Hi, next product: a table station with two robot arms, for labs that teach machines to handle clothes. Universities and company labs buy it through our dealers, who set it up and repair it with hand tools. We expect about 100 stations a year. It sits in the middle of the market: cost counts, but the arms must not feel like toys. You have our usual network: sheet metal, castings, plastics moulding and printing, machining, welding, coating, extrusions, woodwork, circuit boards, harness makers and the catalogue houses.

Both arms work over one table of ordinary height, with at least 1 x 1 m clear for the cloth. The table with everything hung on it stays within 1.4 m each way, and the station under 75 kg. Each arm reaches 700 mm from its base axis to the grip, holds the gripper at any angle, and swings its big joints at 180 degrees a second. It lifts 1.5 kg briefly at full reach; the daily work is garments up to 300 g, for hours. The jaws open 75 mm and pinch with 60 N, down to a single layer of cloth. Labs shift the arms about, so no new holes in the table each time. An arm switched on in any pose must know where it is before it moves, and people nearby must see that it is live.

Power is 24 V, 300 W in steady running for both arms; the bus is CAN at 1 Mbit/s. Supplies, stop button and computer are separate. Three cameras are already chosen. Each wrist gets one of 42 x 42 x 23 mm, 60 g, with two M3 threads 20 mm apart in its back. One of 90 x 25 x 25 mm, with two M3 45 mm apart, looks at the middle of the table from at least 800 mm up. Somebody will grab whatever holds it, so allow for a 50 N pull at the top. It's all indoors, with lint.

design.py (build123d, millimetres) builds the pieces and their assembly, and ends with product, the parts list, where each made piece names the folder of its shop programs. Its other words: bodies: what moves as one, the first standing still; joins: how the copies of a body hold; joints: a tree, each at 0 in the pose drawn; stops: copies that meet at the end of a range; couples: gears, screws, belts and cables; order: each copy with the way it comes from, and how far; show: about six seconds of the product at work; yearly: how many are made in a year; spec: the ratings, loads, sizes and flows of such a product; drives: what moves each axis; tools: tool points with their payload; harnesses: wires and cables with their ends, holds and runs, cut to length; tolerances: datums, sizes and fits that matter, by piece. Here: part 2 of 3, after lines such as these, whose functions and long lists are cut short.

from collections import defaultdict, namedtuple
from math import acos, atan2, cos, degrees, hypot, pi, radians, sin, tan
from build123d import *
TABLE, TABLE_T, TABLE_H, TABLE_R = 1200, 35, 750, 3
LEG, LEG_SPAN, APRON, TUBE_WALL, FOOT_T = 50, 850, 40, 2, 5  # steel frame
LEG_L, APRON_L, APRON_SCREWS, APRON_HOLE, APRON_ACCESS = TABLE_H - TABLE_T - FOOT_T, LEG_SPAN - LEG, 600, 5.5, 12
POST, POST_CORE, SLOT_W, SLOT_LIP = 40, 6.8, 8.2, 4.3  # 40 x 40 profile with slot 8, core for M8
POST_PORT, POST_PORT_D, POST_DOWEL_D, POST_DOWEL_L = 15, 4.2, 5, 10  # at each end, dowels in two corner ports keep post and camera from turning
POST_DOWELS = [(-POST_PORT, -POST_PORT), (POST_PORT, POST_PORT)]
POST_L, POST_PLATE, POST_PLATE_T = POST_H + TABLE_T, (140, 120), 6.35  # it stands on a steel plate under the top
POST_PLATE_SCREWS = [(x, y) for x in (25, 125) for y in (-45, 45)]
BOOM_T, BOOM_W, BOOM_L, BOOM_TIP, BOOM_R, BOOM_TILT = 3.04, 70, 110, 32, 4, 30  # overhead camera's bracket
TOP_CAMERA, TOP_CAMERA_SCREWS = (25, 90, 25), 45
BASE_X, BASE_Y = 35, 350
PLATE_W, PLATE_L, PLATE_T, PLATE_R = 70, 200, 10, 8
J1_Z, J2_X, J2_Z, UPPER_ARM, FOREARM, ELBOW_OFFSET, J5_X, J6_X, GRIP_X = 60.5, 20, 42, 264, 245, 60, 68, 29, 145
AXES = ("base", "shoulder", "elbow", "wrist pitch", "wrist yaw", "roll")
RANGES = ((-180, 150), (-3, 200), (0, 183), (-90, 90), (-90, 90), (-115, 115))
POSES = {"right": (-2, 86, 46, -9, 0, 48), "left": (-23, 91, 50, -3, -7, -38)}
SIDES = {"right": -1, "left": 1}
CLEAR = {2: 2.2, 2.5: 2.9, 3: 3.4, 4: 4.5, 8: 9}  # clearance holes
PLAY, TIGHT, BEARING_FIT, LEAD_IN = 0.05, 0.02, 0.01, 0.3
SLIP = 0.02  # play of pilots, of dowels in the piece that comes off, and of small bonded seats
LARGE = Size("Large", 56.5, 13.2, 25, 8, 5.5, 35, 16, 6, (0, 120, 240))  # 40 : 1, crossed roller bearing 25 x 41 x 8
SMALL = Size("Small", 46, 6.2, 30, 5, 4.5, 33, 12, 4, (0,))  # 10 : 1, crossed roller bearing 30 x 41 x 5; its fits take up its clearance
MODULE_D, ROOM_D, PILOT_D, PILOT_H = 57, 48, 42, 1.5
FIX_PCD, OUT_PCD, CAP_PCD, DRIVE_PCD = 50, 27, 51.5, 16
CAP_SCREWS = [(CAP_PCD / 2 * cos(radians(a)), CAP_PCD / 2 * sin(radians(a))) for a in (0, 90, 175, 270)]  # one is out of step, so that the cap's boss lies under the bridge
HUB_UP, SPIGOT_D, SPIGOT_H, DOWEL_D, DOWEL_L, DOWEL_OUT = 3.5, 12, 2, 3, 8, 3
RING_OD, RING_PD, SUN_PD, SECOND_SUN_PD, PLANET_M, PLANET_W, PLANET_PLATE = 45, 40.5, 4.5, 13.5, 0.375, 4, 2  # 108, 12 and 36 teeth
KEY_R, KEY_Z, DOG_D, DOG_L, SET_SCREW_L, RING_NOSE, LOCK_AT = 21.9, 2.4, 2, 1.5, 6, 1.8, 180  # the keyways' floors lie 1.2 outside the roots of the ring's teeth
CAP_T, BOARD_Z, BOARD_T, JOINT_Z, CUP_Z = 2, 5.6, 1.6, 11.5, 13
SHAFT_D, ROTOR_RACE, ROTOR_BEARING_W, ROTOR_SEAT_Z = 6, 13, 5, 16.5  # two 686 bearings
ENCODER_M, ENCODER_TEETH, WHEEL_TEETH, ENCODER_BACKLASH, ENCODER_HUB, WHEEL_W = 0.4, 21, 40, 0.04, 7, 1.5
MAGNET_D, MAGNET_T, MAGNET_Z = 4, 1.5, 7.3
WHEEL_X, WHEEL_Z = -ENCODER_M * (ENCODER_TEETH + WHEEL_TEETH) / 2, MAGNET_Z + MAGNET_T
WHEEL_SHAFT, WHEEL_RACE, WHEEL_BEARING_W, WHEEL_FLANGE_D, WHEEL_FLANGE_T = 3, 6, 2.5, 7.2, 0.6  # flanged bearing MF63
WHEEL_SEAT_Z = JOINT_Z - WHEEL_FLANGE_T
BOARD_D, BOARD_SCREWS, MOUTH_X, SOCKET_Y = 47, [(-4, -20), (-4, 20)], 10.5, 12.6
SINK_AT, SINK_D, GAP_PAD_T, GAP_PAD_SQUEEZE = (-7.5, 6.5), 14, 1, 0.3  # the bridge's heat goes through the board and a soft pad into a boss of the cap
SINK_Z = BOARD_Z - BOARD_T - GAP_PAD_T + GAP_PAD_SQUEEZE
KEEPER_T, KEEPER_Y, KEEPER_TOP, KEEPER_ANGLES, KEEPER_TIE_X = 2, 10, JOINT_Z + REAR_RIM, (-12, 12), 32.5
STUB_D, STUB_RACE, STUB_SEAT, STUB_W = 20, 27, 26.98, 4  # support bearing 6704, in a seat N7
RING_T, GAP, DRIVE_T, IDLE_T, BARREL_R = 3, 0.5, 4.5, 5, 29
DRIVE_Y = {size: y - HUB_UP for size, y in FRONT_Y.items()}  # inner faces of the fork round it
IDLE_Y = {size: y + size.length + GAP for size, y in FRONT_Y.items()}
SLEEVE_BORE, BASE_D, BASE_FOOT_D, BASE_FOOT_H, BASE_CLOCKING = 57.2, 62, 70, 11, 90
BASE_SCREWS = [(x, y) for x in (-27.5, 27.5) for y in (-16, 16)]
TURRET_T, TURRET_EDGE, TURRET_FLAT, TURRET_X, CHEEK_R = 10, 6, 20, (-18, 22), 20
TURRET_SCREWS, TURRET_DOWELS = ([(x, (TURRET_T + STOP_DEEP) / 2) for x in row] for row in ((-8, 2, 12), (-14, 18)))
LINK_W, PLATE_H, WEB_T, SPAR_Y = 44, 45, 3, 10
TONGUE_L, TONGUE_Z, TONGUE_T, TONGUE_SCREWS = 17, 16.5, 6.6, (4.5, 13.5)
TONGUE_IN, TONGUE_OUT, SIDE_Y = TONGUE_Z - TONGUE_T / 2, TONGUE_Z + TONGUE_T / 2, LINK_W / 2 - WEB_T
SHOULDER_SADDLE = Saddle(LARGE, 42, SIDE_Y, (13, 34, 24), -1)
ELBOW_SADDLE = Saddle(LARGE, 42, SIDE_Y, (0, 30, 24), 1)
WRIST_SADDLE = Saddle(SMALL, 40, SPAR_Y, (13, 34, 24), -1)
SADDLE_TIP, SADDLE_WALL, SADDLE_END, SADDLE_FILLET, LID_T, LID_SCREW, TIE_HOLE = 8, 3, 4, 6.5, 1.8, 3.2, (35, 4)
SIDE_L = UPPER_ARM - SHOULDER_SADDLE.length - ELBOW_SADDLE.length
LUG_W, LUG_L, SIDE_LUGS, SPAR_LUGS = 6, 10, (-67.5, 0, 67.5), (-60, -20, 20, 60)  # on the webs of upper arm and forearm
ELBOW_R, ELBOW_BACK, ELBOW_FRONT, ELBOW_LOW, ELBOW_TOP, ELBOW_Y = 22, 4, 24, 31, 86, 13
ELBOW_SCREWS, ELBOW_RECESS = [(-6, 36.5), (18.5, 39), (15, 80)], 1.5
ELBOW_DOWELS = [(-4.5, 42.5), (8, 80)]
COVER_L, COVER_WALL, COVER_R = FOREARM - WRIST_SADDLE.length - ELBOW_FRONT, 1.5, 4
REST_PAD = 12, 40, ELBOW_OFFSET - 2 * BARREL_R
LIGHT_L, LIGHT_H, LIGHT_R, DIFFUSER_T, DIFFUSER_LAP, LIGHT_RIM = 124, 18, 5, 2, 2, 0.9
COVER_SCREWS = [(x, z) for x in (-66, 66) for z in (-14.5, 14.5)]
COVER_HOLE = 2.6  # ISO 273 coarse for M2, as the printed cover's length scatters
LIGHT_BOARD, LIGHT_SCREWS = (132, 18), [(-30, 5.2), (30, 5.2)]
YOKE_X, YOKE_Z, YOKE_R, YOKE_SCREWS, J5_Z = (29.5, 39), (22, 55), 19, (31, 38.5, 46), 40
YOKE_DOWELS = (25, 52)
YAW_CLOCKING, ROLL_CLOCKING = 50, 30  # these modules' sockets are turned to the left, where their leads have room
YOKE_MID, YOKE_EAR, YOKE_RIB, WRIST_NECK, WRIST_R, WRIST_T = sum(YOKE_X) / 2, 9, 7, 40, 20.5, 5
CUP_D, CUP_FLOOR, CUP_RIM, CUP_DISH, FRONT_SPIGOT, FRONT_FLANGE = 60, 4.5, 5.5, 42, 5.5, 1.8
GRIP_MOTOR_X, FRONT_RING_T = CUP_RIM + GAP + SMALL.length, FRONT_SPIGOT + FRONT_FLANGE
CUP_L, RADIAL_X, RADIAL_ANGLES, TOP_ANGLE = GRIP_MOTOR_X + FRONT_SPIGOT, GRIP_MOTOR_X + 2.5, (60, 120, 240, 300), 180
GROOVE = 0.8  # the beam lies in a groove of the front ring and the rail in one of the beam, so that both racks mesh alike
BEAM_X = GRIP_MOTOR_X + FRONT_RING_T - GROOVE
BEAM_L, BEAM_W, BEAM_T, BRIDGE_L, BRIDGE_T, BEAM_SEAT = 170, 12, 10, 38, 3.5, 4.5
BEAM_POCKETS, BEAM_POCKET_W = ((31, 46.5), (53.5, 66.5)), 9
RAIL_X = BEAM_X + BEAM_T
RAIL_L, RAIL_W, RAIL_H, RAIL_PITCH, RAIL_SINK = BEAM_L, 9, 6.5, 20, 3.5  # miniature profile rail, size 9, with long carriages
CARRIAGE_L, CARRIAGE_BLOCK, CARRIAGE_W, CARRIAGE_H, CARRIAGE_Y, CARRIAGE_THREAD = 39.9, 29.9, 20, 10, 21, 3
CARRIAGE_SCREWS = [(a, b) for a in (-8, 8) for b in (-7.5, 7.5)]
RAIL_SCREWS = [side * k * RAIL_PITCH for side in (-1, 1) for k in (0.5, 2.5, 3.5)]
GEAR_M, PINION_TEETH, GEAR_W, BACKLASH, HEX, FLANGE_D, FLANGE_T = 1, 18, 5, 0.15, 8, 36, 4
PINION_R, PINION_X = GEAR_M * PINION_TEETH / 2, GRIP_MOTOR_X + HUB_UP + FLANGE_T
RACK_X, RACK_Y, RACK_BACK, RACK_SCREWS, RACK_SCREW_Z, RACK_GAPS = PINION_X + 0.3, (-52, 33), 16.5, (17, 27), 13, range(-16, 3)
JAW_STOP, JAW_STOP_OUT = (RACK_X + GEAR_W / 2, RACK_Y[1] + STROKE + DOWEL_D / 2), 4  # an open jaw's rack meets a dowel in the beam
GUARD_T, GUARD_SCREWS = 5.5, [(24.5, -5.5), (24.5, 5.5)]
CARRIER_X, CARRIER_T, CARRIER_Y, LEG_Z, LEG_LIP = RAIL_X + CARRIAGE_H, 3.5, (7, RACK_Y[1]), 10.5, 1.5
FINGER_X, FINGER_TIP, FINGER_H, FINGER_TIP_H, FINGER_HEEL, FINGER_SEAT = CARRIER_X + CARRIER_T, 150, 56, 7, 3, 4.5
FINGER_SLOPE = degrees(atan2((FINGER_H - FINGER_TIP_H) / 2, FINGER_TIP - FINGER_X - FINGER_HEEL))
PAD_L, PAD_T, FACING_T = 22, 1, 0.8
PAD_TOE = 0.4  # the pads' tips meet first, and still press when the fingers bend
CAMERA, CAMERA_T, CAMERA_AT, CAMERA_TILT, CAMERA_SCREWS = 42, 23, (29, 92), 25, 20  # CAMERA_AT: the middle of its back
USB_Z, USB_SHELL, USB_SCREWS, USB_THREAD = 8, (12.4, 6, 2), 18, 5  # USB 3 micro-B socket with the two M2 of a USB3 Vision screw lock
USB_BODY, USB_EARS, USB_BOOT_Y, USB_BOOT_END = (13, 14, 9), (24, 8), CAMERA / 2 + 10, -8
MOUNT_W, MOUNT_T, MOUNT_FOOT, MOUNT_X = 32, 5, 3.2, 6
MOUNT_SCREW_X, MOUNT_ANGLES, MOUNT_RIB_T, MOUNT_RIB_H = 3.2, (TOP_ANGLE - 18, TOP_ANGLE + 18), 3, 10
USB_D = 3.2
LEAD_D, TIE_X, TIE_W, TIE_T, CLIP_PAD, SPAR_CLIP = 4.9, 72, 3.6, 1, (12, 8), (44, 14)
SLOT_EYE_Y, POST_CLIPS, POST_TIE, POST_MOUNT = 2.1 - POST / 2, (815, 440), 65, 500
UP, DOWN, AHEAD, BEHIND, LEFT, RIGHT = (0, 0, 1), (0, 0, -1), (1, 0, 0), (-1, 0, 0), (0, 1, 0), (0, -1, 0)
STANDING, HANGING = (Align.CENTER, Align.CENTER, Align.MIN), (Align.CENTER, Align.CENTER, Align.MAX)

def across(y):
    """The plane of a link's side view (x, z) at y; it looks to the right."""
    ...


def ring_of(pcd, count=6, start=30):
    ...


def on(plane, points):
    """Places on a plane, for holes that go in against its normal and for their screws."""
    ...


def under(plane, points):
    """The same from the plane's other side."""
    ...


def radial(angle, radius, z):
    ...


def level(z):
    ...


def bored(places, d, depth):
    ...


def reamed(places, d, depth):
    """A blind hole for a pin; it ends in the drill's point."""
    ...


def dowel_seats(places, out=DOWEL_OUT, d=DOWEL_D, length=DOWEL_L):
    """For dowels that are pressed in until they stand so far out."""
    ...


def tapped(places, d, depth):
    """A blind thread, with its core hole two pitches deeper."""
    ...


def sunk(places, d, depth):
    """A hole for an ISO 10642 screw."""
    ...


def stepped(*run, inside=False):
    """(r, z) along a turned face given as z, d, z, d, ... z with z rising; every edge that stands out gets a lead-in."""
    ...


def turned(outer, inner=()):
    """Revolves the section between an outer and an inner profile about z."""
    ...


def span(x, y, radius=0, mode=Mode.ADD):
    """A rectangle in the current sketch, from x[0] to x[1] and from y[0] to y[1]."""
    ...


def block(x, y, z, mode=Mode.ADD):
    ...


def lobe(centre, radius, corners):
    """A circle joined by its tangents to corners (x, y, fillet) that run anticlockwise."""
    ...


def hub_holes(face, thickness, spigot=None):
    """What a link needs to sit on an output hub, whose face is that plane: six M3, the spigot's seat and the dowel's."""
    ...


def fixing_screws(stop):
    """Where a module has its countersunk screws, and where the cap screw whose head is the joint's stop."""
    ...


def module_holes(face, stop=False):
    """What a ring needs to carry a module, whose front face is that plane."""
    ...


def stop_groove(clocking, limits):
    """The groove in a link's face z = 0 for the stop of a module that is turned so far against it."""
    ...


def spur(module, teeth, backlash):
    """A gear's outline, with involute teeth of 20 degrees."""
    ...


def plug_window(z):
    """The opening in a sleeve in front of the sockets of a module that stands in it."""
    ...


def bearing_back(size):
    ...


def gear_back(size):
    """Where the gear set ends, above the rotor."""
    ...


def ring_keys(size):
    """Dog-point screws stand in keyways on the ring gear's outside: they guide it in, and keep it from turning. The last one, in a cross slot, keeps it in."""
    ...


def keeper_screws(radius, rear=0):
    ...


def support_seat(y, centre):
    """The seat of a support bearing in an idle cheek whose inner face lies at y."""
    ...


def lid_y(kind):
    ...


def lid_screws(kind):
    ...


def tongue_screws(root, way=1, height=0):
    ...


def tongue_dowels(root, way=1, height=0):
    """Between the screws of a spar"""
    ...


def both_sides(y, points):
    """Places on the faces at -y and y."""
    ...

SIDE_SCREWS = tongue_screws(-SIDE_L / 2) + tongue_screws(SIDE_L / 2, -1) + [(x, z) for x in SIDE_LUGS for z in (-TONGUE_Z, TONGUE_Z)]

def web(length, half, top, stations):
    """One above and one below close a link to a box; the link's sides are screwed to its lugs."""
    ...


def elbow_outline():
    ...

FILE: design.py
def elbow_head(recess=0):
    """The part of the fork's outline that clears the upper arm, with its back set in so far."""
    with BuildSketch() as head:
        add(elbow_outline())
        if recess:
            add(Pos(recess, 0) * elbow_outline(), mode=Mode.INTERSECT)
        span((-ELBOW_TOP, ELBOW_TOP), (-ELBOW_TOP, ELBOW_LOW), mode=Mode.SUBTRACT)
    return head.sketch


def elbow_half(inner, thickness):
    """A cheek whose inner face lies at y = inner, with a pocketed head that reaches in to the elbow block."""
    side = 1 if inner > 0 else -1
    outer = inner + side * thickness
    screws = (under if side > 0 else on)(across(outer), ELBOW_SCREWS)
    extrude(across(inner) * elbow_outline(), amount=side * thickness, dir=LEFT)
    extrude(across(inner) * elbow_head(), amount=side * ELBOW_Y - inner, dir=LEFT)
    with BuildSketch(across(side * ELBOW_Y)) as pocket:
        Polygon((-6, 45), (21, 45), (21, 74.5), (3.5, 74.5), align=None)
        fillet(pocket.vertices(), 4.2)
        span((0, 12.5), (ELBOW_LOW + WEB_T, ELBOW_OFFSET), 4.2)
    extrude(pocket.sketch, amount=outer - side * (ELBOW_Y + WEB_T), dir=LEFT, mode=Mode.SUBTRACT)
    bored(screws, CLEAR[4], abs(outer) - ELBOW_Y)
    bored(screws, 7.5, abs(outer) - ELBOW_Y - 17)
    reamed((on if side > 0 else under)(across(side * ELBOW_Y), ELBOW_DOWELS), DOWEL_D + SLIP, DOWEL_OUT + 1)


def make_elbow_fork():
    with BuildPart() as part:
        elbow_half(DRIVE_Y[LARGE], DRIVE_T)
        hub_holes(across(DRIVE_Y[LARGE]), DRIVE_T)
    return part.part


def make_elbow_cheek():
    with BuildPart() as part:
        elbow_half(IDLE_Y[LARGE], IDLE_T)
        support_seat(IDLE_Y[LARGE], (0, 0))
    return part.part


def make_elbow_block():
    """Lies between the fork's halves, carries the spars, and leads the cable from the barrel into the forearm."""
    low, high, end = ELBOW_OFFSET - TONGUE_IN, ELBOW_OFFSET + TONGUE_IN, ELBOW_FRONT + TONGUE_L
    with BuildPart() as part:
        extrude(across(ELBOW_Y) * elbow_head(ELBOW_RECESS), amount=2 * ELBOW_Y, dir=RIGHT)
        block((ELBOW_FRONT, end), (-SPAR_Y, SPAR_Y), (ELBOW_OFFSET - TONGUE_OUT, ELBOW_OFFSET + TONGUE_OUT))
        with BuildSketch(across(ELBOW_Y)) as way:
            corners = [(-1.5, 20, 0), (30, 20, 0), (30, 34.5, 0), (14, 34.5, 4.5), (14, low, 7), (end + 5, low, 0), (end + 5, high, 0), (3.5, high, 9), (-1.5, 58, 9)]
            Polygon(*(corner[:2] for corner in corners), align=None)
            for x, z, r in corners:
                if r:
                    fillet(way.vertices().sort_by_distance((x, z, 0))[0], r)
        extrude(amount=ELBOW_Y + SPAR_Y, mode=Mode.SUBTRACT)
        tapped(both_sides(SPAR_Y, tongue_screws(ELBOW_FRONT, 1, ELBOW_OFFSET)), 3, 5.8)
        tapped(both_sides(ELBOW_Y, ELBOW_SCREWS), 4, 9.1)
        dowel_seats(both_sides(SPAR_Y, tongue_dowels(ELBOW_FRONT, 1, ELBOW_OFFSET)) + both_sides(ELBOW_Y, ELBOW_DOWELS))
    return part.part


# ---- Forearm: its pieces lie about the middle of the covers, on the right side

SPAR_SCREWS = tongue_screws(-COVER_L / 2) + tongue_screws(COVER_L / 2, -1) + [(x, z) for x in SPAR_LUGS for z in (-TONGUE_Z, TONGUE_Z)]
SPAR_OUT = SPAR_Y + WEB_T


def make_spar():
    """Carries the forearm's load and a light board"""
    with BuildPart() as part:
        with BuildSketch(across(-SPAR_Y)):
            Rectangle(COVER_L - 0.2, 2 * TONGUE_OUT)
            with Locations((-COVER_L / 2, 0), (COVER_L / 2, 0)):
                RectangleRounded(42, 22, 5, mode=Mode.SUBTRACT)
            with Locations((-49, 0), (49, 0)):
                RectangleRounded(26, 22, 5, mode=Mode.SUBTRACT)
            RectangleRounded(48, 22, 5, mode=Mode.SUBTRACT)
        extrude(amount=WEB_T)
        bored(on(across(-SPAR_OUT), SPAR_SCREWS), CLEAR[3], WEB_T)
        bored(on(across(-SPAR_OUT), tongue_dowels(-COVER_L / 2) + tongue_dowels(COVER_L / 2, -1)), DOWEL_D + SLIP, WEB_T)
        bored(on(across(-SPAR_OUT), COVER_SCREWS + LIGHT_SCREWS), 2, WEB_T)
    return part.part


def make_forearm_web():
    """Under the covers"""
    return web(2 * SPAR_LUGS[-1] + LUG_W, SPAR_Y, TONGUE_OUT, SPAR_LUGS)


def make_forearm_cover():
    outside = across(-LINK_W / 2)
    with BuildPart() as part:
        with BuildSketch(Plane.YZ):
            RectangleRounded(LINK_W, LINK_W, COVER_R)
            RectangleRounded(LINK_W - 2 * COVER_WALL, LINK_W - 2 * COVER_WALL, COVER_R - COVER_WALL, mode=Mode.SUBTRACT)
            span((-0.15, LINK_W), (-LINK_W, LINK_W), mode=Mode.SUBTRACT)
        extrude(amount=COVER_L / 2 - 0.3, both=True)
        with Locations(on(across(1 - LINK_W / 2), COVER_SCREWS)):
            Cylinder(2.8, LINK_W / 2 - 1 - SPAR_OUT, align=HANGING)
        with BuildSketch(outside):
            RectangleRounded(LIGHT_L, LIGHT_H, LIGHT_R)
        extrude(amount=-COVER_WALL, mode=Mode.SUBTRACT)
        with BuildSketch(outside.offset(-LIGHT_RIM)):
            RectangleRounded(LIGHT_L + 2 * DIFFUSER_LAP + 1.2, LIGHT_H + 2 * DIFFUSER_LAP + 1.2, LIGHT_R + DIFFUSER_LAP)
        extrude(amount=-DIFFUSER_T, mode=Mode.SUBTRACT)
        sunk(on(outside, COVER_SCREWS), 2, LINK_W / 2 - SPAR_OUT)
        bored(on(outside, COVER_SCREWS), COVER_HOLE, LINK_W / 2 - SPAR_OUT)
    return part.part


def make_diffuser():
    with BuildPart() as part:
        with BuildSketch():
            RectangleRounded(LIGHT_L + 2 * DIFFUSER_LAP, LIGHT_H + 2 * DIFFUSER_LAP, LIGHT_R + DIFFUSER_LAP)
        extrude(amount=DIFFUSER_T)
    return part.part


def make_light_board():
    with BuildPart() as part:
        Box(*LIGHT_BOARD, BOARD_T, align=STANDING)
        bored(on(level(BOARD_T), LIGHT_SCREWS), CLEAR[2], BOARD_T)
    return part.part


# ---- Wrist

YOKE_HOLES, YOKE_PINS = [(YOKE_MID, z) for z in YOKE_SCREWS], [(YOKE_MID, z) for z in YOKE_DOWELS]
J5_FACE = Plane((0, 0, J5_Z), BEHIND, DOWN)  # front faces of the modules, in the wrist body's frame
J6_FACE = Plane((J6_X - HUB_UP, 0, 0), DOWN, AHEAD)
J5_SEAT = Plane(Pos(J5_X, 0, 0) * J5_FACE.location * Rot(0, 0, YAW_CLOCKING))  # in the bracket's frame
J6_SEAT = Plane(J6_FACE.location * Rot(0, 0, ROLL_CLOCKING))


def wrist_cheek_outline():
    return lobe((0, 0), YOKE_R, [(YOKE_X[0] - 1, -4, 10), (YOKE_X[1], YOKE_Z[0] - 2, 6), (YOKE_X[1], YOKE_Z[1], 2), (YOKE_X[0], YOKE_Z[1], 2), (YOKE_X[0], YOKE_R + 2, 6.5)])


def make_wrist_drive_cheek():
    y = DRIVE_Y[SMALL]
    with BuildPart() as part:
        extrude(across(y) * wrist_cheek_outline(), amount=DRIVE_T, dir=RIGHT)
        hub_holes(across(y), DRIVE_T)
        sunk(on(across(y - DRIVE_T), YOKE_HOLES), 3, DRIVE_T)
        bored(under(across(y), YOKE_PINS), DOWEL_D + SLIP, DRIVE_T)
    return part.part


def make_wrist_idle_cheek():
    y = IDLE_Y[SMALL]
    with BuildPart() as part:
        extrude(across(y) * wrist_cheek_outline(), amount=IDLE_T, dir=LEFT)
        support_seat(y, (0, 0))
        sunk(under(across(y + IDLE_T), YOKE_HOLES), 3, IDLE_T)
        bored(on(across(y), YOKE_PINS), DOWEL_D + SLIP, IDLE_T)
    return part.part


def make_wrist_bracket():
    """A rib with four ears between the wrist cheeks, with a ring that carries the yaw module."""
    sides = DRIVE_Y[SMALL], IDLE_Y[SMALL]
    with BuildPart() as part:
        block(YOKE_X, sides, YOKE_Z)
        for z in ((YOKE_Z[0], J5_Z - YOKE_RIB), (J5_Z, YOKE_Z[1])):
            block(YOKE_X, (sides[0] + YOKE_EAR, sides[1] - YOKE_EAR), z, Mode.SUBTRACT)
        extrude(level(J5_Z) * lobe((J5_X, 0), BARREL_R, [(YOKE_X[1], sides[1], 0), (YOKE_X[1], sides[0], 0)]), amount=RING_T, dir=DOWN)
        module_holes(J5_SEAT)
        tapped(on(across(sides[0]), YOKE_HOLES) + under(across(sides[1]), YOKE_HOLES), 3, 6.3)
        dowel_seats(on(across(sides[0]), YOKE_PINS) + under(across(sides[1]), YOKE_PINS))
    return part.part


def make_wrist_body():
    """An angle that hangs on the yaw hub and carries the roll module."""
    face, top, neck = J6_X - HUB_UP, J5_Z - HUB_UP, WRIST_NECK / 2
    with BuildPart() as part:
        extrude(level(top) * lobe((0, 0), WRIST_R, [(face, -neck, 0), (face + RING_T, -neck, 0), (face + RING_T, neck, 0), (face, neck, 0)]),
                amount=WRIST_T, dir=DOWN)
        extrude(Plane.YZ.offset(face) * lobe((0, 0), BARREL_R, [(neck, top - WRIST_T, 0), (neck, top, 0), (-neck, top, 0), (-neck, top - WRIST_T, 0)]),
                amount=RING_T, dir=AHEAD)
        hub_holes(J5_FACE.offset(HUB_UP), WRIST_T)
        module_holes(J6_SEAT, stop=True)
    return part.part


# ---- Gripper. The turned pieces have the tool axis as z, and x pointing down.

TOOL = Plane((0, 0, 0), DOWN, AHEAD)


def gripper_housing_profile():
    inner = stepped(0, SPIGOT_D, CUP_FLOOR, CUP_DISH, CUP_RIM, SLEEVE_BORE, CUP_L, inside=True)
    return stepped(0, CUP_D, CUP_L), [*inner[:2], (SPIGOT_D / 2, CUP_FLOOR), *inner[4:]]


def mount_screws(radius):
    """The camera mount's screws: two behind its blade into the housing's floor, and one at its toe into the front ring."""
    return [*(radial(a, radius, MOUNT_SCREW_X) for a in MOUNT_ANGLES), radial(TOP_ANGLE, radius, RADIAL_X)]


def make_gripper_housing():
    rear = CUP_RIM + GAP
    with BuildPart() as part:
        turned(*gripper_housing_profile())
        hub_holes(level(0), CUP_FLOOR)
        stop_groove(ROLL_CLOCKING, RANGES[5])
        plug_window((rear + BOARD_Z - 1.5, rear + KEEPER_TOP + GAP))
        with BuildSketch(Plane.YZ):  # for the front ring's key
            with Locations((0, CUP_L)):
                SlotCenterToCenter(2 * (CUP_L - RADIAL_X), DOWEL_D + SLIP, rotation=90)
        extrude(amount=CUP_D, mode=Mode.SUBTRACT)
        bored([radial(a, CUP_D / 2, RADIAL_X) for a in (*RADIAL_ANGLES, TOP_ANGLE)], CLEAR[2.5], 3)
        tapped(mount_screws(CUP_D / 2)[:2], 2.5, 5.6)
    return part.part


def front_ring_profile():
    return stepped(0, SLEEVE_BORE - PLAY, FRONT_SPIGOT, CUP_D, FRONT_RING_T), stepped(0, PILOT_D, FRONT_RING_T, inside=True)[:-2] + [(PILOT_D / 2, FRONT_RING_T)]


BEAM_SCREWS = [(0, -FIX_PCD / 2), (0, FIX_PCD / 2)]
FRONT_SCREWS = [(x, y) for x, y in ring_of(FIX_PCD) if abs(x) > 1]


def make_front_ring():
    """Its flange sits on the housing's rim, and a dowel in the rim's slot takes the roll's torque."""
    z = RADIAL_X - GRIP_MOTOR_X
    with BuildPart() as part:
        turned(*front_ring_profile())
        block((-(BEAM_W + PLAY) / 2, (BEAM_W + PLAY) / 2), (-CUP_D, CUP_D), (FRONT_RING_T - GROOVE, FRONT_RING_T), Mode.SUBTRACT)
        sunk(on(level(FRONT_RING_T), FRONT_SCREWS), 3, FRONT_RING_T)
        bored(on(level(FRONT_RING_T), BEAM_SCREWS), CLEAR[3], FRONT_RING_T)
        bored([radial(a, SLEEVE_BORE / 2, z) for a in (*RADIAL_ANGLES, TOP_ANGLE)], 2.5, 9)
        bored([radial(0, SLEEVE_BORE / 2, z)], DOWEL_D - TIGHT, 9)
        bored(on(level(FRONT_RING_T), [(side * x, y) for x, y in GUARD_SCREWS for side in (-1, 1)]), 2, FRONT_RING_T)
    return part.part


def make_gear_guard():
    """Closes the front ring beside a rack, so that no finger reaches the pinion"""
    with BuildPart() as part:
        with BuildSketch() as segment:
            Circle(SLEEVE_BORE / 2)
            span((-CUP_D, RACK_BACK + LEG_LIP + 0.8), (-CUP_D, CUP_D), mode=Mode.SUBTRACT)
            fillet(segment.vertices(), 1.5)
        extrude(amount=GUARD_T)
        sunk(on(level(GUARD_T), GUARD_SCREWS), 2, GUARD_T)
    return part.part


JAW_STOPS = [Rot(turn, 0, 0) * Pos(*JAW_STOP, BEAM_W / 2) for turn in (0, 180)]


def make_rail_beam():
    """Bridges the pinion and carries the rail."""
    seat, screws = Plane.YZ.offset(RAIL_X), [(y, 0) for _, y in BEAM_SCREWS]
    with BuildPart() as part:
        with BuildSketch() as plan:
            span((BEAM_X, RAIL_X + GROOVE), (-BEAM_L / 2, BEAM_L / 2))
            fillet(plan.vertices().group_by(Axis.X)[0], 4)
            span((BEAM_X - 5, RAIL_X - BRIDGE_T), (-BRIDGE_L / 2, BRIDGE_L / 2), 4.2, Mode.SUBTRACT)
        extrude(amount=BEAM_W / 2, both=True)
        block((RAIL_X, RAIL_X + GROOVE), (-BEAM_L / 2, BEAM_L / 2), (-(RAIL_W + PLAY) / 2, (RAIL_W + PLAY) / 2), Mode.SUBTRACT)
        bored(on(seat, screws), CLEAR[3], BEAM_T)
        bored(on(seat, screws), 6, BEAM_T - BEAM_SEAT)
        bored(on(seat, [(y, 0) for y in RAIL_SCREWS if abs(y) < BRIDGE_L / 2]), 3, BRIDGE_T)
        tapped(on(seat, [(y, 0) for y in RAIL_SCREWS if abs(y) > BRIDGE_L / 2]), 3, 5.8)
        with BuildSketch(Plane.YZ.offset(BEAM_X)):
            for side in (-1, 1):
                for start, end in BEAM_POCKETS:
                    span((side * start, side * end), (-BEAM_POCKET_W / 2, BEAM_POCKET_W / 2), 3.3)
        extrude(amount=BEAM_T - WEB_T, mode=Mode.SUBTRACT)
        dowel_seats(JAW_STOPS, JAW_STOP_OUT)
    return part.part


def rail_section(length, play):
    w, waist, h = RAIL_W / 2 + play, RAIL_W / 2 - 0.6 + play, RAIL_H
    with BuildSketch(Plane.YZ) as section:
        with BuildLine():
            Polyline((0, -play), (w, -play), (w, h * 0.45), (waist, h * 0.58), (waist, h * 0.68), (w, h * 0.8), (w, h + play), (0, h + play), close=True)
        make_face()
        mirror(about=Plane.YZ)
    extrude(section.sketch, amount=length / 2, both=True, mode=Mode.SUBTRACT if play else Mode.ADD)


def make_rail():
    with BuildPart() as part:
        rail_section(RAIL_L, 0)
        with Locations((0, 0, RAIL_H)), GridLocations(RAIL_PITCH, 1, RAIL_L // RAIL_PITCH, 1):
            CounterBoreHole(1.75, 3, RAIL_SINK)
    return part.part


def make_carriage():
    with BuildPart() as part:
        block((-CARRIAGE_BLOCK / 2, CARRIAGE_BLOCK / 2), (-CARRIAGE_W / 2, CARRIAGE_W / 2), (2, CARRIAGE_H))
        block((-CARRIAGE_L / 2, CARRIAGE_L / 2), (0.25 - CARRIAGE_W / 2, CARRIAGE_W / 2 - 0.25), (2, CARRIAGE_H - 0.3))
        rail_section(CARRIAGE_L, 0.15)
        bored(on(level(CARRIAGE_H), CARRIAGE_SCREWS), 3, CARRIAGE_THREAD)
    return part.part


def pinion_hub_profile():
    return stepped(0, FLANGE_D, FLANGE_T, HEX + 2, FLANGE_T + GEAR_W), ()


def make_pinion_hub():
    with BuildPart() as part:
        turned(stepped(0, FLANGE_D, FLANGE_T))
        with BuildSketch(level(FLANGE_T)) as stub:
            RegularPolygon(HEX / 2 - TIGHT, 6, major_radius=False)
            fillet(stub.vertices(), 1)
        extrude(amount=GEAR_W)
        hub_holes(level(0), FLANGE_T, SPIGOT_H + 0.2)
    return part.part


def make_pinion():
    outline = spur(GEAR_M, PINION_TEETH, BACKLASH)
    with BuildPart() as part:
        with BuildSketch():
            add(outline)
            RegularPolygon(HEX / 2, 6, major_radius=False, mode=Mode.SUBTRACT)
        extrude(amount=GEAR_W)
    return part.part


def make_rack():
    """The left jaw's rack lies above the pinion; the right one is the same piece, turned about the tool axis."""
    tip, root = PINION_R - GEAR_M, PINION_R + 1.25 * GEAR_M
    half = lambda z: pi * GEAR_M / 4 + (PINION_R - z) * tan(radians(20))
    with BuildPart() as part:
        with BuildSketch(Plane.YZ.offset(RACK_X)):
            span(RACK_Y, (tip, RACK_BACK))
            with Locations([(k * pi * GEAR_M, 0) for k in RACK_GAPS]):
                Polygon((-half(tip), tip), (half(tip), tip), (half(root), root), (-half(root), root), align=None, mode=Mode.SUBTRACT)
        extrude(amount=GEAR_W)
        sunk(under(Plane.YZ.offset(RACK_X), [(y, RACK_SCREW_Z) for y in RACK_SCREWS]), 2.5, GEAR_W)
    return part.part


FINGER_SCREWS = [(sum(RACK_SCREWS) / 2, side * (LEG_Z + RACK_BACK) / 2) for side in (-1, 1)]
CARRIER_SCREWS = [(CARRIAGE_Y + a, b) for a, b in CARRIAGE_SCREWS]


def make_finger_carrier():
    """A plate on the carriage, with a leg that reaches back past the beam to the rack; the teeth push the rack against the leg's lip."""
    with BuildPart() as part:
        with BuildSketch(Plane.YZ.offset(CARRIER_X)):
            span(CARRIER_Y, (-RACK_BACK, RACK_BACK + LEG_LIP))
        extrude(amount=CARRIER_T)
        seat, leg = RACK_X + GEAR_W, (RACK_SCREWS[0] - 4, CARRIER_Y[1])
        block((seat, CARRIER_X), leg, (LEG_Z, RACK_BACK + LEG_LIP))
        block((seat - LEG_LIP, seat), leg, (RACK_BACK, RACK_BACK + LEG_LIP))
        sunk(on(Plane.YZ.offset(FINGER_X), CARRIER_SCREWS), 3, CARRIER_T)
        tapped(on(Plane.YZ.offset(FINGER_X), FINGER_SCREWS), 3, 4.8)
        tapped(under(Plane.YZ.offset(RACK_X + GEAR_W), [(y, RACK_SCREW_Z) for y in RACK_SCREWS]), 2.5, 5.8)
    return part.part


def finger_plan(stretch=1):
    """A finger seen from above, from its heel (x = 0) to its tip: a straight inner face and a hollow back."""
    length = (FINGER_TIP - FINGER_X - FINGER_HEEL) * stretch
    with BuildSketch() as plan:
        with BuildLine():
            Polyline((0, CARRIER_Y[1]), (0, CARRIER_Y[0]), (length - PAD_L * stretch, PAD_T + PAD_TOE), (length, PAD_T), (length, 4))
            ThreePointArc((length, 4), (length / 2, 14.5), (0, CARRIER_Y[1]))
        make_face()
    return plan.sketch


FINGER_HOLLOWS = [(36, (-8.8, 8.8), ((4.5, 10.5), (-8.8, 8.8))), *((18, (18 * s, 25.5 * s), ((7.5, 19), (18 * s, 20 * s))) for s in (-1, 1))]


def make_finger():
    heel = FINGER_X + FINGER_HEEL
    with BuildPart() as part:
        extrude(Pos(heel, 0) * finger_plan(), amount=FINGER_H / 2, both=True)
        with BuildSketch(Plane.XZ):
            Polygon((heel, -FINGER_H / 2), (FINGER_TIP, -FINGER_TIP_H / 2), (FINGER_TIP, FINGER_TIP_H / 2), (heel, FINGER_H / 2), align=None)
        extrude(amount=-FINGER_H, mode=Mode.INTERSECT)
        block((FINGER_X, heel), (CARRIER_Y[0], CARRIER_Y[1]), (-FINGER_H / 2, FINGER_H / 2))
        for depth, root, end in FINGER_HOLLOWS:
            with BuildSketch(Plane.YZ.offset(FINGER_X)):
                span((CARRIER_Y[0] + 2, CARRIER_Y[1] - 4), root, 0.8)
            with BuildSketch(Plane.YZ.offset(FINGER_X + depth)):
                span(*end, 0.8)
            loft(mode=Mode.SUBTRACT)
        bored(under(Plane.YZ.offset(FINGER_X), FINGER_SCREWS), CLEAR[3], FINGER_SEAT)
        bored(under(Plane.YZ.offset(FINGER_X + FINGER_SEAT), FINGER_SCREWS), 6.2, 30)
    return part.part


def make_facing():
    """Grip tape on a finger's sloping sides."""
    with BuildPart() as part:
        extrude(finger_plan(1 / cos(radians(FINGER_SLOPE))), amount=FACING_T, dir=UP)
    return part.part


def make_pad():
    root = FINGER_TIP_H / 2 + PAD_L * tan(radians(FINGER_SLOPE))
    with BuildPart() as part:
        with BuildSketch():
            Polygon((-PAD_L, -root), (0, -FINGER_TIP_H / 2), (0, FINGER_TIP_H / 2), (-PAD_L, root), align=None)
        extrude(amount=PAD_T)
    return part.part


CAMERA_BACK = Plane(Pos(CAMERA_AT[0], 0, CAMERA_AT[1]) * Rot(0, 90 + CAMERA_TILT, 0))  # z looks at the fingers, x points down
CAMERA_HOLES = [(0, -CAMERA_SCREWS / 2), (0, CAMERA_SCREWS / 2)]

def make_camera_mount():
    """A saddle on the gripper housing, and a cranked blade that holds the camera by its back."""
    def blade(down, behind):
        point = CAMERA_BACK.from_local_coords((down, 0, -behind))
        return point.X, point.Z

    top, toe, root = CUP_D / 2 + MOUNT_FOOT, CUP_L + FRONT_FLANGE, MOUNT_X + MOUNT_T + 2
    seats = [TOOL.location * place for place in mount_screws(top)]
    with BuildPart() as part:
        with BuildSketch(Plane.XZ) as side:
            Polygon((0, top - 6), (toe, top - 6), (toe, top), (root, top), blade(26, 0), blade(0, 0), blade(0, MOUNT_T), blade(26, MOUNT_T), (MOUNT_X, top), (0, top), align=None)
            fillet(side.vertices().sort_by_distance((root, top, 0))[0], 4)
        extrude(amount=MOUNT_W / 2, both=True)
        with BuildSketch(across(MOUNT_W / 2), across(MOUNT_RIB_T - MOUNT_W / 2)):
            Polygon((root, top), (toe, top), (root, top + MOUNT_RIB_H), align=None)
        extrude(amount=MOUNT_RIB_T)
        with BuildSketch(CAMERA_BACK):
            span((-17, 15), (-MOUNT_W / 2, MOUNT_W / 2), 7)
        extrude(amount=-MOUNT_T)
        bored(under(TOOL, [(0, 0)]), CUP_D, toe)
        bored(on(CAMERA_BACK, CAMERA_HOLES), CLEAR[3], MOUNT_T)
        with Locations([place * Pos(MOUNT_SCREW_X - MOUNT_X / 2, 0, 0) for place in seats[:2]]):  # flats for the heads
            Box(MOUNT_X, MOUNT_W / 2, MOUNT_T, align=STANDING, mode=Mode.SUBTRACT)
        bored(seats, CLEAR[2.5], MOUNT_FOOT + 1)
    return part.part


USB_HOLES = [(-USB_SCREWS / 2, USB_Z), (USB_SCREWS / 2, USB_Z)]


def make_wrist_camera():
    """Bought: its back lies on z = 0, with two M3; a USB micro-B socket is in its left side, between two M2."""
    with BuildPart() as part:
        with BuildSketch():
            RectangleRounded(CAMERA, CAMERA, 6)
        extrude(amount=CAMERA_T)
        fillet(part.edges().filter_by(Plane.XY), 1.2)
        with BuildSketch(level(CAMERA_T)):
            RectangleRounded(CAMERA - 6, CAMERA - 6, 4)
        extrude(amount=-0.5, mode=Mode.SUBTRACT)
        bored(on(level(CAMERA_T), [(0, -9), (0, 9)]), 8, 1.5)
        bored(under(level(0), CAMERA_HOLES), 3, 5)
        with Locations((0, (CAMERA - USB_SHELL[1]) / 2, USB_Z)):
            Box(*USB_SHELL, mode=Mode.SUBTRACT)
        bored(under(across(CAMERA / 2), USB_HOLES), 2, USB_THREAD)
    return part.part


def make_camera_plug():
    """Bought with the camera's lead, which is moulded into its boot. Two screws hold it to the camera's case, so that the socket bears no pull or bending."""
    width, out, thickness = USB_BODY
    with BuildPart() as part:
        for wide, high in ((width, out), USB_EARS):
            with BuildSketch(across(CAMERA / 2)), Locations((0, USB_Z)):
                RectangleRounded(wide, thickness, 2)
            extrude(amount=high, dir=LEFT)
        with Locations((0, (CAMERA - USB_SHELL[1] + GAP) / 2, USB_Z)):
            Box(*(size - 2 * PLAY for size in USB_SHELL))
        with Locations((0, USB_BOOT_Y, USB_BOOT_END)):
            Cone(USB_D / 2 + 0.8, USB_D + GAP, USB_Z - USB_BOOT_END, align=STANDING)
        bored(under(across(CAMERA / 2 + USB_EARS[1]), USB_HOLES), CLEAR[2], USB_EARS[1])
    return part.part


# ---- Table and post

FRAME = Pos(TABLE / 2, 0, TABLE_H - TABLE_T)
APRONS = [FRAME * Rot(0, 0, a) * Pos(0, LEG_SPAN / 2, -APRON / 2) for a in (0, 90, 180, 270)]
APRON_HOLES = [(-APRON_SCREWS / 2, 0), (APRON_SCREWS / 2, 0)]


def make_table_top():
    """Its underside lies on z = 0, and the arms' edge on x = 0."""
    pilots = [(apron * Pos(*hole)).position for apron in APRONS for hole in APRON_HOLES]
    with BuildPart() as part:
        with BuildSketch():
            span((0, TABLE), (-TABLE / 2, TABLE / 2), TABLE_R)
            span((-POST, POST + 1), (-POST / 2 - 1, POST / 2 + 1), 4.2, Mode.SUBTRACT)  # the post passes here
        extrude(amount=TABLE_T)
        bored(under(level(0), [(p.X, p.Y) for p in pilots] + POST_PLATE_SCREWS), 3.5, 22)
    return part.part


def square_tube(plane, side, length):
    with BuildSketch(plane) as section:
        RectangleRounded(side, side, 2 * TUBE_WALL)
        RectangleRounded(side - 2 * TUBE_WALL, side - 2 * TUBE_WALL, TUBE_WALL, mode=Mode.SUBTRACT)
    extrude(section.sketch, amount=length / 2, both=True)


def make_leg():
    with BuildPart() as part:
        square_tube(Plane.XY, LEG, LEG_L)
    return part.part


def make_apron():
    with BuildPart() as part:
        square_tube(Plane.YZ, APRON, APRON_L)
        bored(on(level(APRON / 2), APRON_HOLES), APRON_HOLE, TUBE_WALL)
        bored(under(level(-APRON / 2), APRON_HOLES), APRON_ACCESS, TUBE_WALL)
    return part.part


def make_foot():
    with BuildPart() as part:
        with BuildSketch():
            RectangleRounded(LEG, LEG, 2 * TUBE_WALL)
        extrude(amount=FOOT_T)
        square_tube(level(FOOT_T + 7), LEG - 2 * TUBE_WALL, 14)
    return part.part


def post_section():
    """Outline of the slotted profile, and the middles of its corner ports."""
    h = POST / 2
    half = [(h - 1.5, -h), (h - 0.45, 0.45 - h), (h, 1.5 - h), (h, -SLOT_W / 2), (h - SLOT_LIP, -SLOT_W / 2), (h - SLOT_LIP, -10), (h - 7.2, -10), (7.5, -4.7)]
    side = half + [(x, -y) for x, y in half[:2:-1]]
    turns = [(1, 0), (0, 1), (-1, 0), (0, -1)]
    return [(x * c - y * s, x * s + y * c) for c, s in turns for x, y in side], [(POST_PORT * (c - s), POST_PORT * (s + c)) for c, s in turns]


def make_post_plate():
    with BuildPart() as part:
        with BuildSketch():
            span((0, POST_PLATE[0]), (-POST_PLATE[1] / 2, POST_PLATE[1] / 2), 8)
        extrude(amount=POST_PLATE_T)
        bored(under(level(0), [(POST / 2, 0)]), CLEAR[8], POST_PLATE_T)
        bored(under(level(0), [(POST / 2 + x, y) for x, y in POST_DOWELS]), POST_DOWEL_D + SLIP, POST_PLATE_T)
        bored(under(level(0), POST_PLATE_SCREWS), APRON_HOLE, POST_PLATE_T)
    return part.part


POST_THREAD = 22


def make_post():
    outline, ports = post_section()
    with BuildPart() as part:
        with BuildSketch():
            Polygon(*outline, align=None)
            with Locations(ports):
                Circle(POST_PORT_D / 2, mode=Mode.SUBTRACT)
            Circle(POST_CORE / 2, mode=Mode.SUBTRACT)
        extrude(amount=POST_L)
        bored(under(level(0), [(0, 0)]) + on(level(POST_L), [(0, 0)]), 8, POST_THREAD)
        dowel_seats(under(level(0), POST_DOWELS) + on(level(POST_L), POST_DOWELS), DOWEL_OUT, POST_DOWEL_D, POST_DOWEL_L)
    return part.part


BOOM_END = Plane(Pos(BOOM_L, 0, BOOM_T + BOOM_R) * Rot(0, -BOOM_TILT, 0) * Pos(0, 0, -BOOM_T - BOOM_R))  # underside of the bent-up end
BOOM_CAMERA_X = BOOM_TIP - 12
TOP_CAMERA_HOLES = [(0, -TOP_CAMERA_SCREWS / 2), (0, TOP_CAMERA_SCREWS / 2)]
BOOM_HOLES = [(BOOM_CAMERA_X, y) for _, y in TOP_CAMERA_HOLES]


def make_camera_bracket():
    with BuildPart() as part:
        block((-POST / 2, BOOM_L), (-BOOM_W / 2, BOOM_W / 2), (0, BOOM_T))
        revolve(part.faces().sort_by(Axis.X)[-1], Axis((BOOM_L, 0, BOOM_T + BOOM_R), RIGHT), BOOM_TILT)
        with BuildSketch(BOOM_END) as end:
            span((0, BOOM_TIP), (-BOOM_W / 2, BOOM_W / 2))
            fillet(end.vertices().group_by(Axis.X)[-1], BOOM_R)
        extrude(amount=BOOM_T)
        fillet(part.edges().filter_by(Axis.Z).group_by(Axis.X)[0], BOOM_R)
        bored(on(level(BOOM_T), [(0, 0)]), CLEAR[8], BOOM_T)
        bored(on(level(BOOM_T), POST_DOWELS), POST_DOWEL_D + SLIP, BOOM_T)
        bored(under(BOOM_END, BOOM_HOLES), CLEAR[3], BOOM_T)
    return part.part


def make_overhead_camera():
    """Bought: its back lies on z = 0, with two M3; a USB-C socket is in its side."""
    width, length, depth = TOP_CAMERA
    with BuildPart() as part:
        with BuildSketch():
            SlotOverall(length, width, rotation=90)
        extrude(amount=depth)
        bored(on(level(depth), [(0, -32), (0, -17), (0, 10), (0, 33)]), 8, 1)
        bored(under(level(0), TOP_CAMERA_HOLES), 3, 4)
        block((-width / 2, 7 - width / 2), (19.5, 28.5), (8.4, 11.6), Mode.SUBTRACT)
    return part.part


# ---- Bought holders of the leads. Each eye's axis is its place's x. The eyes spring open for the lead and are drawn shut

TIE_EYES = {arm: Pos(0, 0, LINK_W / 2 + TIE_T + USB_D / 2) * Rot(0, 0, -side * 135) for arm, side in SIDES.items()}  # each lead crosses its forearm toward the post
SLOT_EYE, LEAD_EYE = Pos(0, SLOT_EYE_Y, 0) * Rot(0, 90, 0), Pos(0, 0, TIE_T + LEAD_D / 2)


def eye(place, d, length):
    with Locations(place * Rot(0, 90, 0)):
        Cylinder(d / 2 + 0.9, length)
        Cylinder(d / 2 + 0.02, length, mode=Mode.SUBTRACT)


def cable_tie(arm):
    with BuildPart() as part:
        with BuildSketch(Plane.YZ):
            RectangleRounded(LINK_W + 2 * TIE_T, LINK_W + 2 * TIE_T, COVER_R + TIE_T)
            RectangleRounded(LINK_W, LINK_W, COVER_R, mode=Mode.SUBTRACT)
        extrude(amount=TIE_W / 2, both=True)
        block((-3, 3), (-18, -12), (-LINK_W / 2 - 5, -LINK_W / 2))
        eye(TIE_EYES[arm], USB_D, TIE_W)
    return part.part


def make_lead_clip():
    with BuildPart() as part:
        with BuildSketch():
            RectangleRounded(*CLIP_PAD, 2)
        extrude(amount=TIE_T)
        eye(LEAD_EYE, LEAD_D, 5)
    return part.part


def make_tie_mount():
    with BuildPart() as part:
        with BuildSketch():
            RectangleRounded(25, 25, 3)
        extrude(amount=1.5)
        block((-5, 5), (-5, 5), (0, 4.5))
        block((-5, 5), (-2.2, 2.2), (1.5, 3.2), Mode.SUBTRACT)
    return part.part


def make_slot_clip():
    """Two barbed legs snap behind the lips of the post's slot."""
    face, lip, leg = -POST / 2, SLOT_LIP - POST / 2 + PLAY, SLOT_W / 2 - PLAY
    with BuildPart() as part:
        with BuildSketch():
            Polygon((0, face - 0.8), (6, face - 0.8), (6, face), (leg, face), (leg, lip), (leg + 0.4, lip), (leg - 0.3, lip + 1.8), (leg - 0.7, lip + 1.8),
                    (leg - 0.7, face), (0, face), align=None)
            mirror(about=Plane.YZ)
        extrude(amount=4, both=True)
        eye(SLOT_EYE, USB_D, 8)
    return part.part


# ---- Places, joints and the order of assembly

PLACES, BODIES, JOINS, JOINTS, COUPLES, DRIVES, STOPS, TOOLS, SCREWS = defaultdict(list), defaultdict(list), [], [], [], [], [], [], {}
KEEPERS = {}
Link = namedtuple("Link", "body frame")
Module = namedtuple("Module", "name steps size face rear board")
SCREW_KINDS = {"ISO4762": "Cap screw", "ISO7380": "Button screw", "ISO10642": "Countersunk screw", "TAPPING": "Tapping screw"}


def point(frame, xyz=(0, 0, 0)):
    return [round(v, 4) for v in (frame * Pos(*xyz)).position]


def way(frame, direction=UP):
    return [round(v, 7) for v in (frame * Pos(*direction)).position - frame.position]


def last(piece, back=0):
    """The name of a piece's newest copy, or of one before it."""
    return f"{piece}-{len(PLACES[piece]) - back}"


def put(piece, link, place=Location()):
    """Places a copy on a link and gives its name."""
    PLACES[piece].append(link.frame * place)
    BODIES[link.body].append(last(piece))
    return last(piece)


def moved(link, place):
    return Link(link.body, link.frame * place)


def first(*names):
    return {"put": list(names)}


def step(names, link, direction, travel=70):
    return {"put": [names] if isinstance(names, str) else list(names), "from": way(link.frame, direction), "travel": travel}


def group(name, steps):
    return {"group": name, "steps": steps}


def screws(standard, link, places):
    """Places screws that all point the same way, and gives the step that drives them. Machine screws go in with medium thread-locker."""
    norm, size = standard.split()
    piece = f"{SCREW_KINDS[norm]} {size}"
    SCREWS[piece] = {"bought": standard, "finish": "blackened steel"}
    return step([put(piece, link, place) for place in places], moved(link, places[0]), UP)


def join(how, a, *others):
    JOINS.extend([a, b, how] for b in others)


def dowels(seat, link, places, out=DOWEL_OUT, piece="Dowel", length=DOWEL_L):
    """Places dowels that all point the same way, and gives the step that presses them into that copy."""
    names = [put(piece, link, place * Pos(0, 0, out - length)) for place in places]
    join("press", seat, *names)
    return step(names, moved(link, places[0]), UP)


def stuck(piece, onto, link, place):
    """Places a self-adhesive piece, and gives the step that sticks it on."""
    join("glue", onto, put(piece, link, place))
    return step(last(piece), moved(link, place), UP)


def hinge(name, parent, child, frame, axis=UP, **more):
    JOINTS.append({"name": name, "type": "hinge", "on": parent, "moves": child, "at": point(frame), "axis": way(frame, axis), **more})


def encoder_steps(joint, back, spin, cup, rotor):
    """The two geared magnets under a module's stator carrier."""
    axle, seat = Link(f"{joint} encoder", back.frame * Pos(WHEEL_X, 0, 0)), Pos(0, 0, WHEEL_SEAT_Z)
    rings = put("Encoder bearing outer ring", back, Pos(WHEEL_X, 0, 0) * seat), put("Encoder bearing inner ring", axle, seat)
    pinion, wheel = put("Encoder pinion", spin), put("Encoder wheel", axle)
    magnets = [put("Encoder magnet", link, Pos(0, 0, MAGNET_Z)) for link in (spin, axle)]
    hinge(axle.body, back.body, axle.body, axle.frame * seat * Pos(0, 0, WHEEL_BEARING_W / 2))
    COUPLES.append({"follows": axle.body, "drive": spin.body, "ratio": -ENCODER_TEETH / WHEEL_TEETH, "between": [wheel, pinion]})
    join("glue", cup, rings[0])
    join("glue", pinion, rotor, magnets[0])
    join("glue", wheel, rings[1], magnets[1])
    return [step(names, back, DOWN) for names in (rings, pinion, wheel, magnets)]


def module(joint, size, case, out, sense=1, stub=False, limit=None):
    """One joint module. case and out have their origin in its front face; sense is -1 if the hub turns against the joint's count."""
    kind, rear = size.name, Pos(0, 0, -size.length)
    back, spin = moved(case, rear), Link(f"{joint} rotor", case.frame * rear)
    seat = Pos(0, 0, bearing_back(size))
    shell, outer, ring = put(f"{kind} housing", case), put(f"{kind} bearing outer ring", case, seat), put(f"{kind} ring gear", case)
    flange, inner, carrier = put(f"{kind} hub", out), put(f"{kind} bearing inner ring", out, seat), put(f"{kind} planet carrier", out)
    nut = put(f"{kind} lock ring", case)
    *keys, lock = [step(put("Set screw M3x6", case, place * Pos(0, 0, KEY_R - MODULE_D / 2)), moved(case, place), UP) for place in ring_keys(size)]
    cup, stator, lid = put("Stator carrier", back), put("Stator", back), put("Axle cap" if stub else "Rear cap", back)
    board, pad = put("Driver board", back, Pos(0, 0, BOARD_Z - BOARD_T)), put("Gap pad", back, Pos(*SINK_AT, SINK_Z))
    rotor, magnets, pinion = put("Rotor", spin), put("Magnet ring", spin), put(f"{kind} sun", spin)
    pairs = [(put("Rotor bearing outer ring", back, Pos(0, 0, z)), put("Rotor bearing inner ring", spin, Pos(0, 0, z))) for z in (ROTOR_SEAT_Z, ROTOR_SEAT_Z + ROTOR_BEARING_W)]
    gears = [ring, carrier]
    hinge(spin.body, case.body, spin.body, spin.frame * Pos(0, 0, ROTOR_SEAT_Z + ROTOR_BEARING_W))
    driven, turn = joint, sense
    if size is LARGE:
        driven, turn = f"{joint} first stage", 1
        gears.append(put("First stage", Link(driven, case.frame)))
        hinge(driven, case.body, driven, case.frame * Pos(0, 0, gear_back(size)))
        COUPLES.append({"follows": driven, "drive": joint, "ratio": sense * (1 + RING_PD / SECOND_SUN_PD), "between": [gears[-1], carrier], "unit": True})
    COUPLES.append({"follows": spin.body, "drive": driven, "ratio": turn * (1 + RING_PD / SUN_PD), "between": [pinion, gears[-1]], "unit": True})
    join("press", shell, outer, ring)
    join("press", flange, inner, carrier)
    join("press", cup, *(pair[0] for pair in pairs))
    join("press", rotor, pinion)
    join("glue", rotor, magnets, *(pair[1] for pair in pairs))
    join("glue", cup, stator)
    join("glue", lid, pad)
    join("solder", board, stator)
    steps = [group(f"{joint} cap", [first(lid), step(pad, case, UP)]),
             group(f"{joint} bell", [first(rotor), step(pinion, case, UP), step(magnets, case, DOWN)]),
             group(f"{joint} motor", [first(cup), *(step(pair, case, UP) for pair in pairs), step(stator, case, UP),
                                      step(f"@{joint} bell", case, UP), *encoder_steps(joint, back, spin, cup, rotor)]),
             group(f"{joint} module", [
                 first(shell), step((outer, inner), case, UP), step(nut, case, UP), step(flange, case, UP), dowels(flange, out, [Pos(OUT_PCD / 2, 0, HUB_UP)]),
                 *keys, step(gears, case, DOWN), lock,
                 screws(f"ISO10642 M4x{size.screw}", out, [Pos(0, 0, HUB_UP + SPIGOT_H)]), step(f"@{joint} motor", case, DOWN),
                 step(board, case, DOWN), screws("ISO4762 M2x5", back, under(level(BOARD_Z - BOARD_T), BOARD_SCREWS)),
                 step(f"@{joint} cap", case, DOWN), screws("ISO10642 M2x16", back, under(level(0), CAP_SCREWS))])]
    rated, peak, speed = (9, 27, 216) if size is LARGE else (3, 7, 315)  # the controller holds the small modules to 315 of their 720 degrees a second
    DRIVES.append({"joint": joint, "by": [stator, magnets], "rated": limit or rated, "peak": limit or peak, "speed": speed, "brake": False})
    return Module(f"@{joint} module", steps, size, case, back, board)


def mounted(unit, stop=False):
    """The steps that put a module into its ring and screw it there."""
    kinds = zip(("ISO10642 M3x8", "ISO4762 M3x8"), fixing_screws(stop))
    return [step(unit.name, unit.face, DOWN), *(screws(standard, unit.face, on(level(RING_T), points)) for standard, points in kinds if points)]


def keeper_steps(unit):
    """The keeper goes on once both plugs are in."""
    KEEPERS[unit.name] = put("Plug keeper", unit.rear)
    return [step(last("Plug keeper"), unit.rear, AHEAD, 30), *(screws("ISO10642 M2x6", unit.rear, [place]) for place in keeper_screws(MODULE_D / 2 + KEEPER_T))]


def hub_screws(length, link, face, thickness):
    return screws(f"ISO10642 M3x{length}", link, on(face.offset(thickness), ring_of(OUT_PCD)))


def idle_cheek(name, cheek, fork, barrel, unit):
    """A cheek with its support bearing pressed in; the inner ring slides onto the module's axle cap."""
    seat = across(IDLE_Y[unit.size] + STUB_W).location
    rings = put("Support bearing outer ring", fork, seat), put("Support bearing inner ring", barrel, seat)
    join("press", cheek, rings[0])
    return group(name, [first(cheek), step(rings, fork, RIGHT)])


def links_of(arm):
    """The seven links of an arm as it stands, and the six hinges between them."""
    offsets = ((0, 0, J1_Z), (J2_X, 0, J2_Z), (-UPPER_ARM, 0, 0), (FOREARM, 0, ELBOW_OFFSET), (J5_X, 0, 0), (J6_X, 0, 0))
    names = ("turret", "upper arm", "forearm", "yoke", "wrist", "hand")
    links = [Link("station", Pos(BASE_X, SIDES[arm] * BASE_Y, TABLE_H + PLATE_T))]
    for joint, name, offset, axis, angle, limits in zip(AXES, names, offsets, (UP, LEFT, RIGHT, RIGHT, UP, AHEAD), POSES[arm], RANGES):
        links.append(Link(f"{arm} {name}", links[-1].frame * Pos(*offset) * Rot(*(angle * v for v in axis))))
        hinge(f"{arm} {joint}", links[-2].body, links[-1].body, links[-1].frame, axis, range=[limit - angle for limit in limits])
    return links


def base_steps(arm, plate, base, turret, j1):
    bracket = put("Shoulder bracket", turret)
    return [first(put("Base housing", base, Rot(0, 0, BASE_CLOCKING))), *mounted(j1, stop=True), step(plate, base, DOWN),
            screws("ISO10642 M4x16", base, under(level(-PLATE_T), BASE_SCREWS)),
            group(f"{arm} turret", [first(bracket), dowels(bracket, turret, under(across(IDLE_Y[LARGE]), TURRET_DOWELS))]),
            step(f"@{arm} turret", turret, UP), hub_screws(16, turret, level(0), TURRET_T)]


def saddle_cover_steps(piece, link, kind):
    return [step(put(piece, link), link, LEFT), screws("ISO10642 M2x6", link, under(across(lid_y(kind) + LID_T), lid_screws(kind)))]


def upper_arm_steps(arm, turret, upper, root, tip, j2, j3):
    middle = moved(upper, Pos(-SHOULDER_SADDLE.length - SIDE_L / 2, 0, 0))
    sides, fork = (middle, moved(middle, Rot(180, 0, 0))), moved(turret, Pos(J2_X, 0, J2_Z))
    steps = [first(put("Side plate", middle)), stuck("Lead clip", last("Side plate"), middle, under(across(-SIDE_Y), [(0, 0)])[0]),
             step([put("Upper arm web", side) for side in sides], upper, LEFT),
             step(f"@{arm} shoulder end", upper, LEFT), step(f"@{arm} elbow end", upper, LEFT), screws("ISO10642 M3x8", middle, on(across(-LINK_W / 2), SIDE_SCREWS)),
             step(put("Side plate", sides[1]), upper, LEFT), screws("ISO10642 M3x8", sides[1], on(across(-LINK_W / 2), SIDE_SCREWS))]
    return [group(f"{arm} shoulder end", [first(put("Shoulder saddle", root)), *mounted(j2)]), group(f"{arm} elbow end", [first(put("Elbow saddle", tip)), *mounted(j3)]),
            group(f"{arm} upper arm", steps), step(f"@{arm} upper arm", upper, LEFT, 100), hub_screws(10, fork, across(DRIVE_Y[LARGE]), DRIVE_T),
            *saddle_cover_steps("Shoulder cover", root, SHOULDER_SADDLE),
            idle_cheek(f"{arm} shoulder cheek", put("Shoulder cheek", turret), fork, root, j2), step(f"@{arm} shoulder cheek", turret, LEFT),
            screws("ISO7380 M3x12", turret, under(across(IDLE_Y[LARGE] + IDLE_T), TURRET_SCREWS))]


def forearm_steps(arm, barrel, fore, tip, j3, j4):
    middle = moved(fore, Pos(ELBOW_FRONT + COVER_L / 2, 0, ELBOW_OFFSET))
    sides = middle, moved(middle, Rot(180, 0, 0))
    head, end = put("Elbow block", fore), put("Wrist saddle", tip)
    elbow_end, wrist_end = [first(head)], [first(end), stuck("Rest pad", end, tip, Pos(SADDLE_TIP + 1 + REST_PAD[0] / 2, 0, BARREL_R))]
    STOPS.append({"joint": f"{arm} elbow", "at": RANGES[2][0] - POSES[arm][2], "between": [last("Rest pad"), last("Shoulder saddle")]})
    for face, side in ((on, -1), (under, 1)):
        elbow_end.append(dowels(head, fore, face(across(side * SPAR_Y), tongue_dowels(ELBOW_FRONT, 1, ELBOW_OFFSET)) + face(across(side * ELBOW_Y), ELBOW_DOWELS)))
        wrist_end.append(dowels(end, tip, face(across(side * SPAR_Y), tongue_dowels(WRIST_SADDLE.length))))
    steps = [first(put("Spar", middle)), stuck("Lead clip", last("Spar"), middle, under(across(-SPAR_Y), [SPAR_CLIP])[0]),
             step([put("Forearm web", side) for side in sides], fore, LEFT), step(f"@{arm} elbow block", fore, LEFT), step(f"@{arm} wrist end", fore, LEFT),
             screws("ISO7380 M3x8", middle, on(across(-SPAR_OUT), SPAR_SCREWS)), step(put("Spar", sides[1]), fore, LEFT),
             screws("ISO7380 M3x8", sides[1], on(across(-SPAR_OUT), SPAR_SCREWS))]
    covers = []
    for k, side in enumerate(sides):
        steps += [step(put("Light board", side, across(-SPAR_OUT).location), side, RIGHT),
                  screws("ISO4762 M2x4", side, on(across(-SPAR_OUT - BOARD_T), LIGHT_SCREWS))]
        cover, pane = put("Forearm cover", side), put("Diffuser", side, across(LIGHT_RIM + DIFFUSER_T - LINK_W / 2).location)
        join("glue", cover, pane)
        covers += [group(f"{arm} light cover {k + 1}", [first(cover), step(pane, side, LEFT)]), step(f"@{arm} light cover {k + 1}", side, RIGHT),
                   screws("ISO10642 M2x12", side, on(across(-LINK_W / 2), COVER_SCREWS))]
    steps += [step(put("Elbow fork", fore), fore, RIGHT), screws("ISO4762 M4x25", fore, on(across(-ELBOW_Y - 17), ELBOW_SCREWS))]
    return [group(f"{arm} elbow block", elbow_end), group(f"{arm} wrist end", wrist_end + mounted(j4)), group(f"{arm} forearm", steps), step(f"@{arm} forearm", fore, RIGHT, 100),
            hub_screws(10, fore, across(DRIVE_Y[LARGE]), DRIVE_T), *saddle_cover_steps("Elbow cover", barrel, ELBOW_SADDLE),
            idle_cheek(f"{arm} elbow cheek", put("Elbow cheek", fore), fore, barrel, j3), step(f"@{arm} elbow cheek", fore, LEFT),
            screws("ISO4762 M4x25", fore, under(across(ELBOW_Y + 17), ELBOW_SCREWS)), *covers]
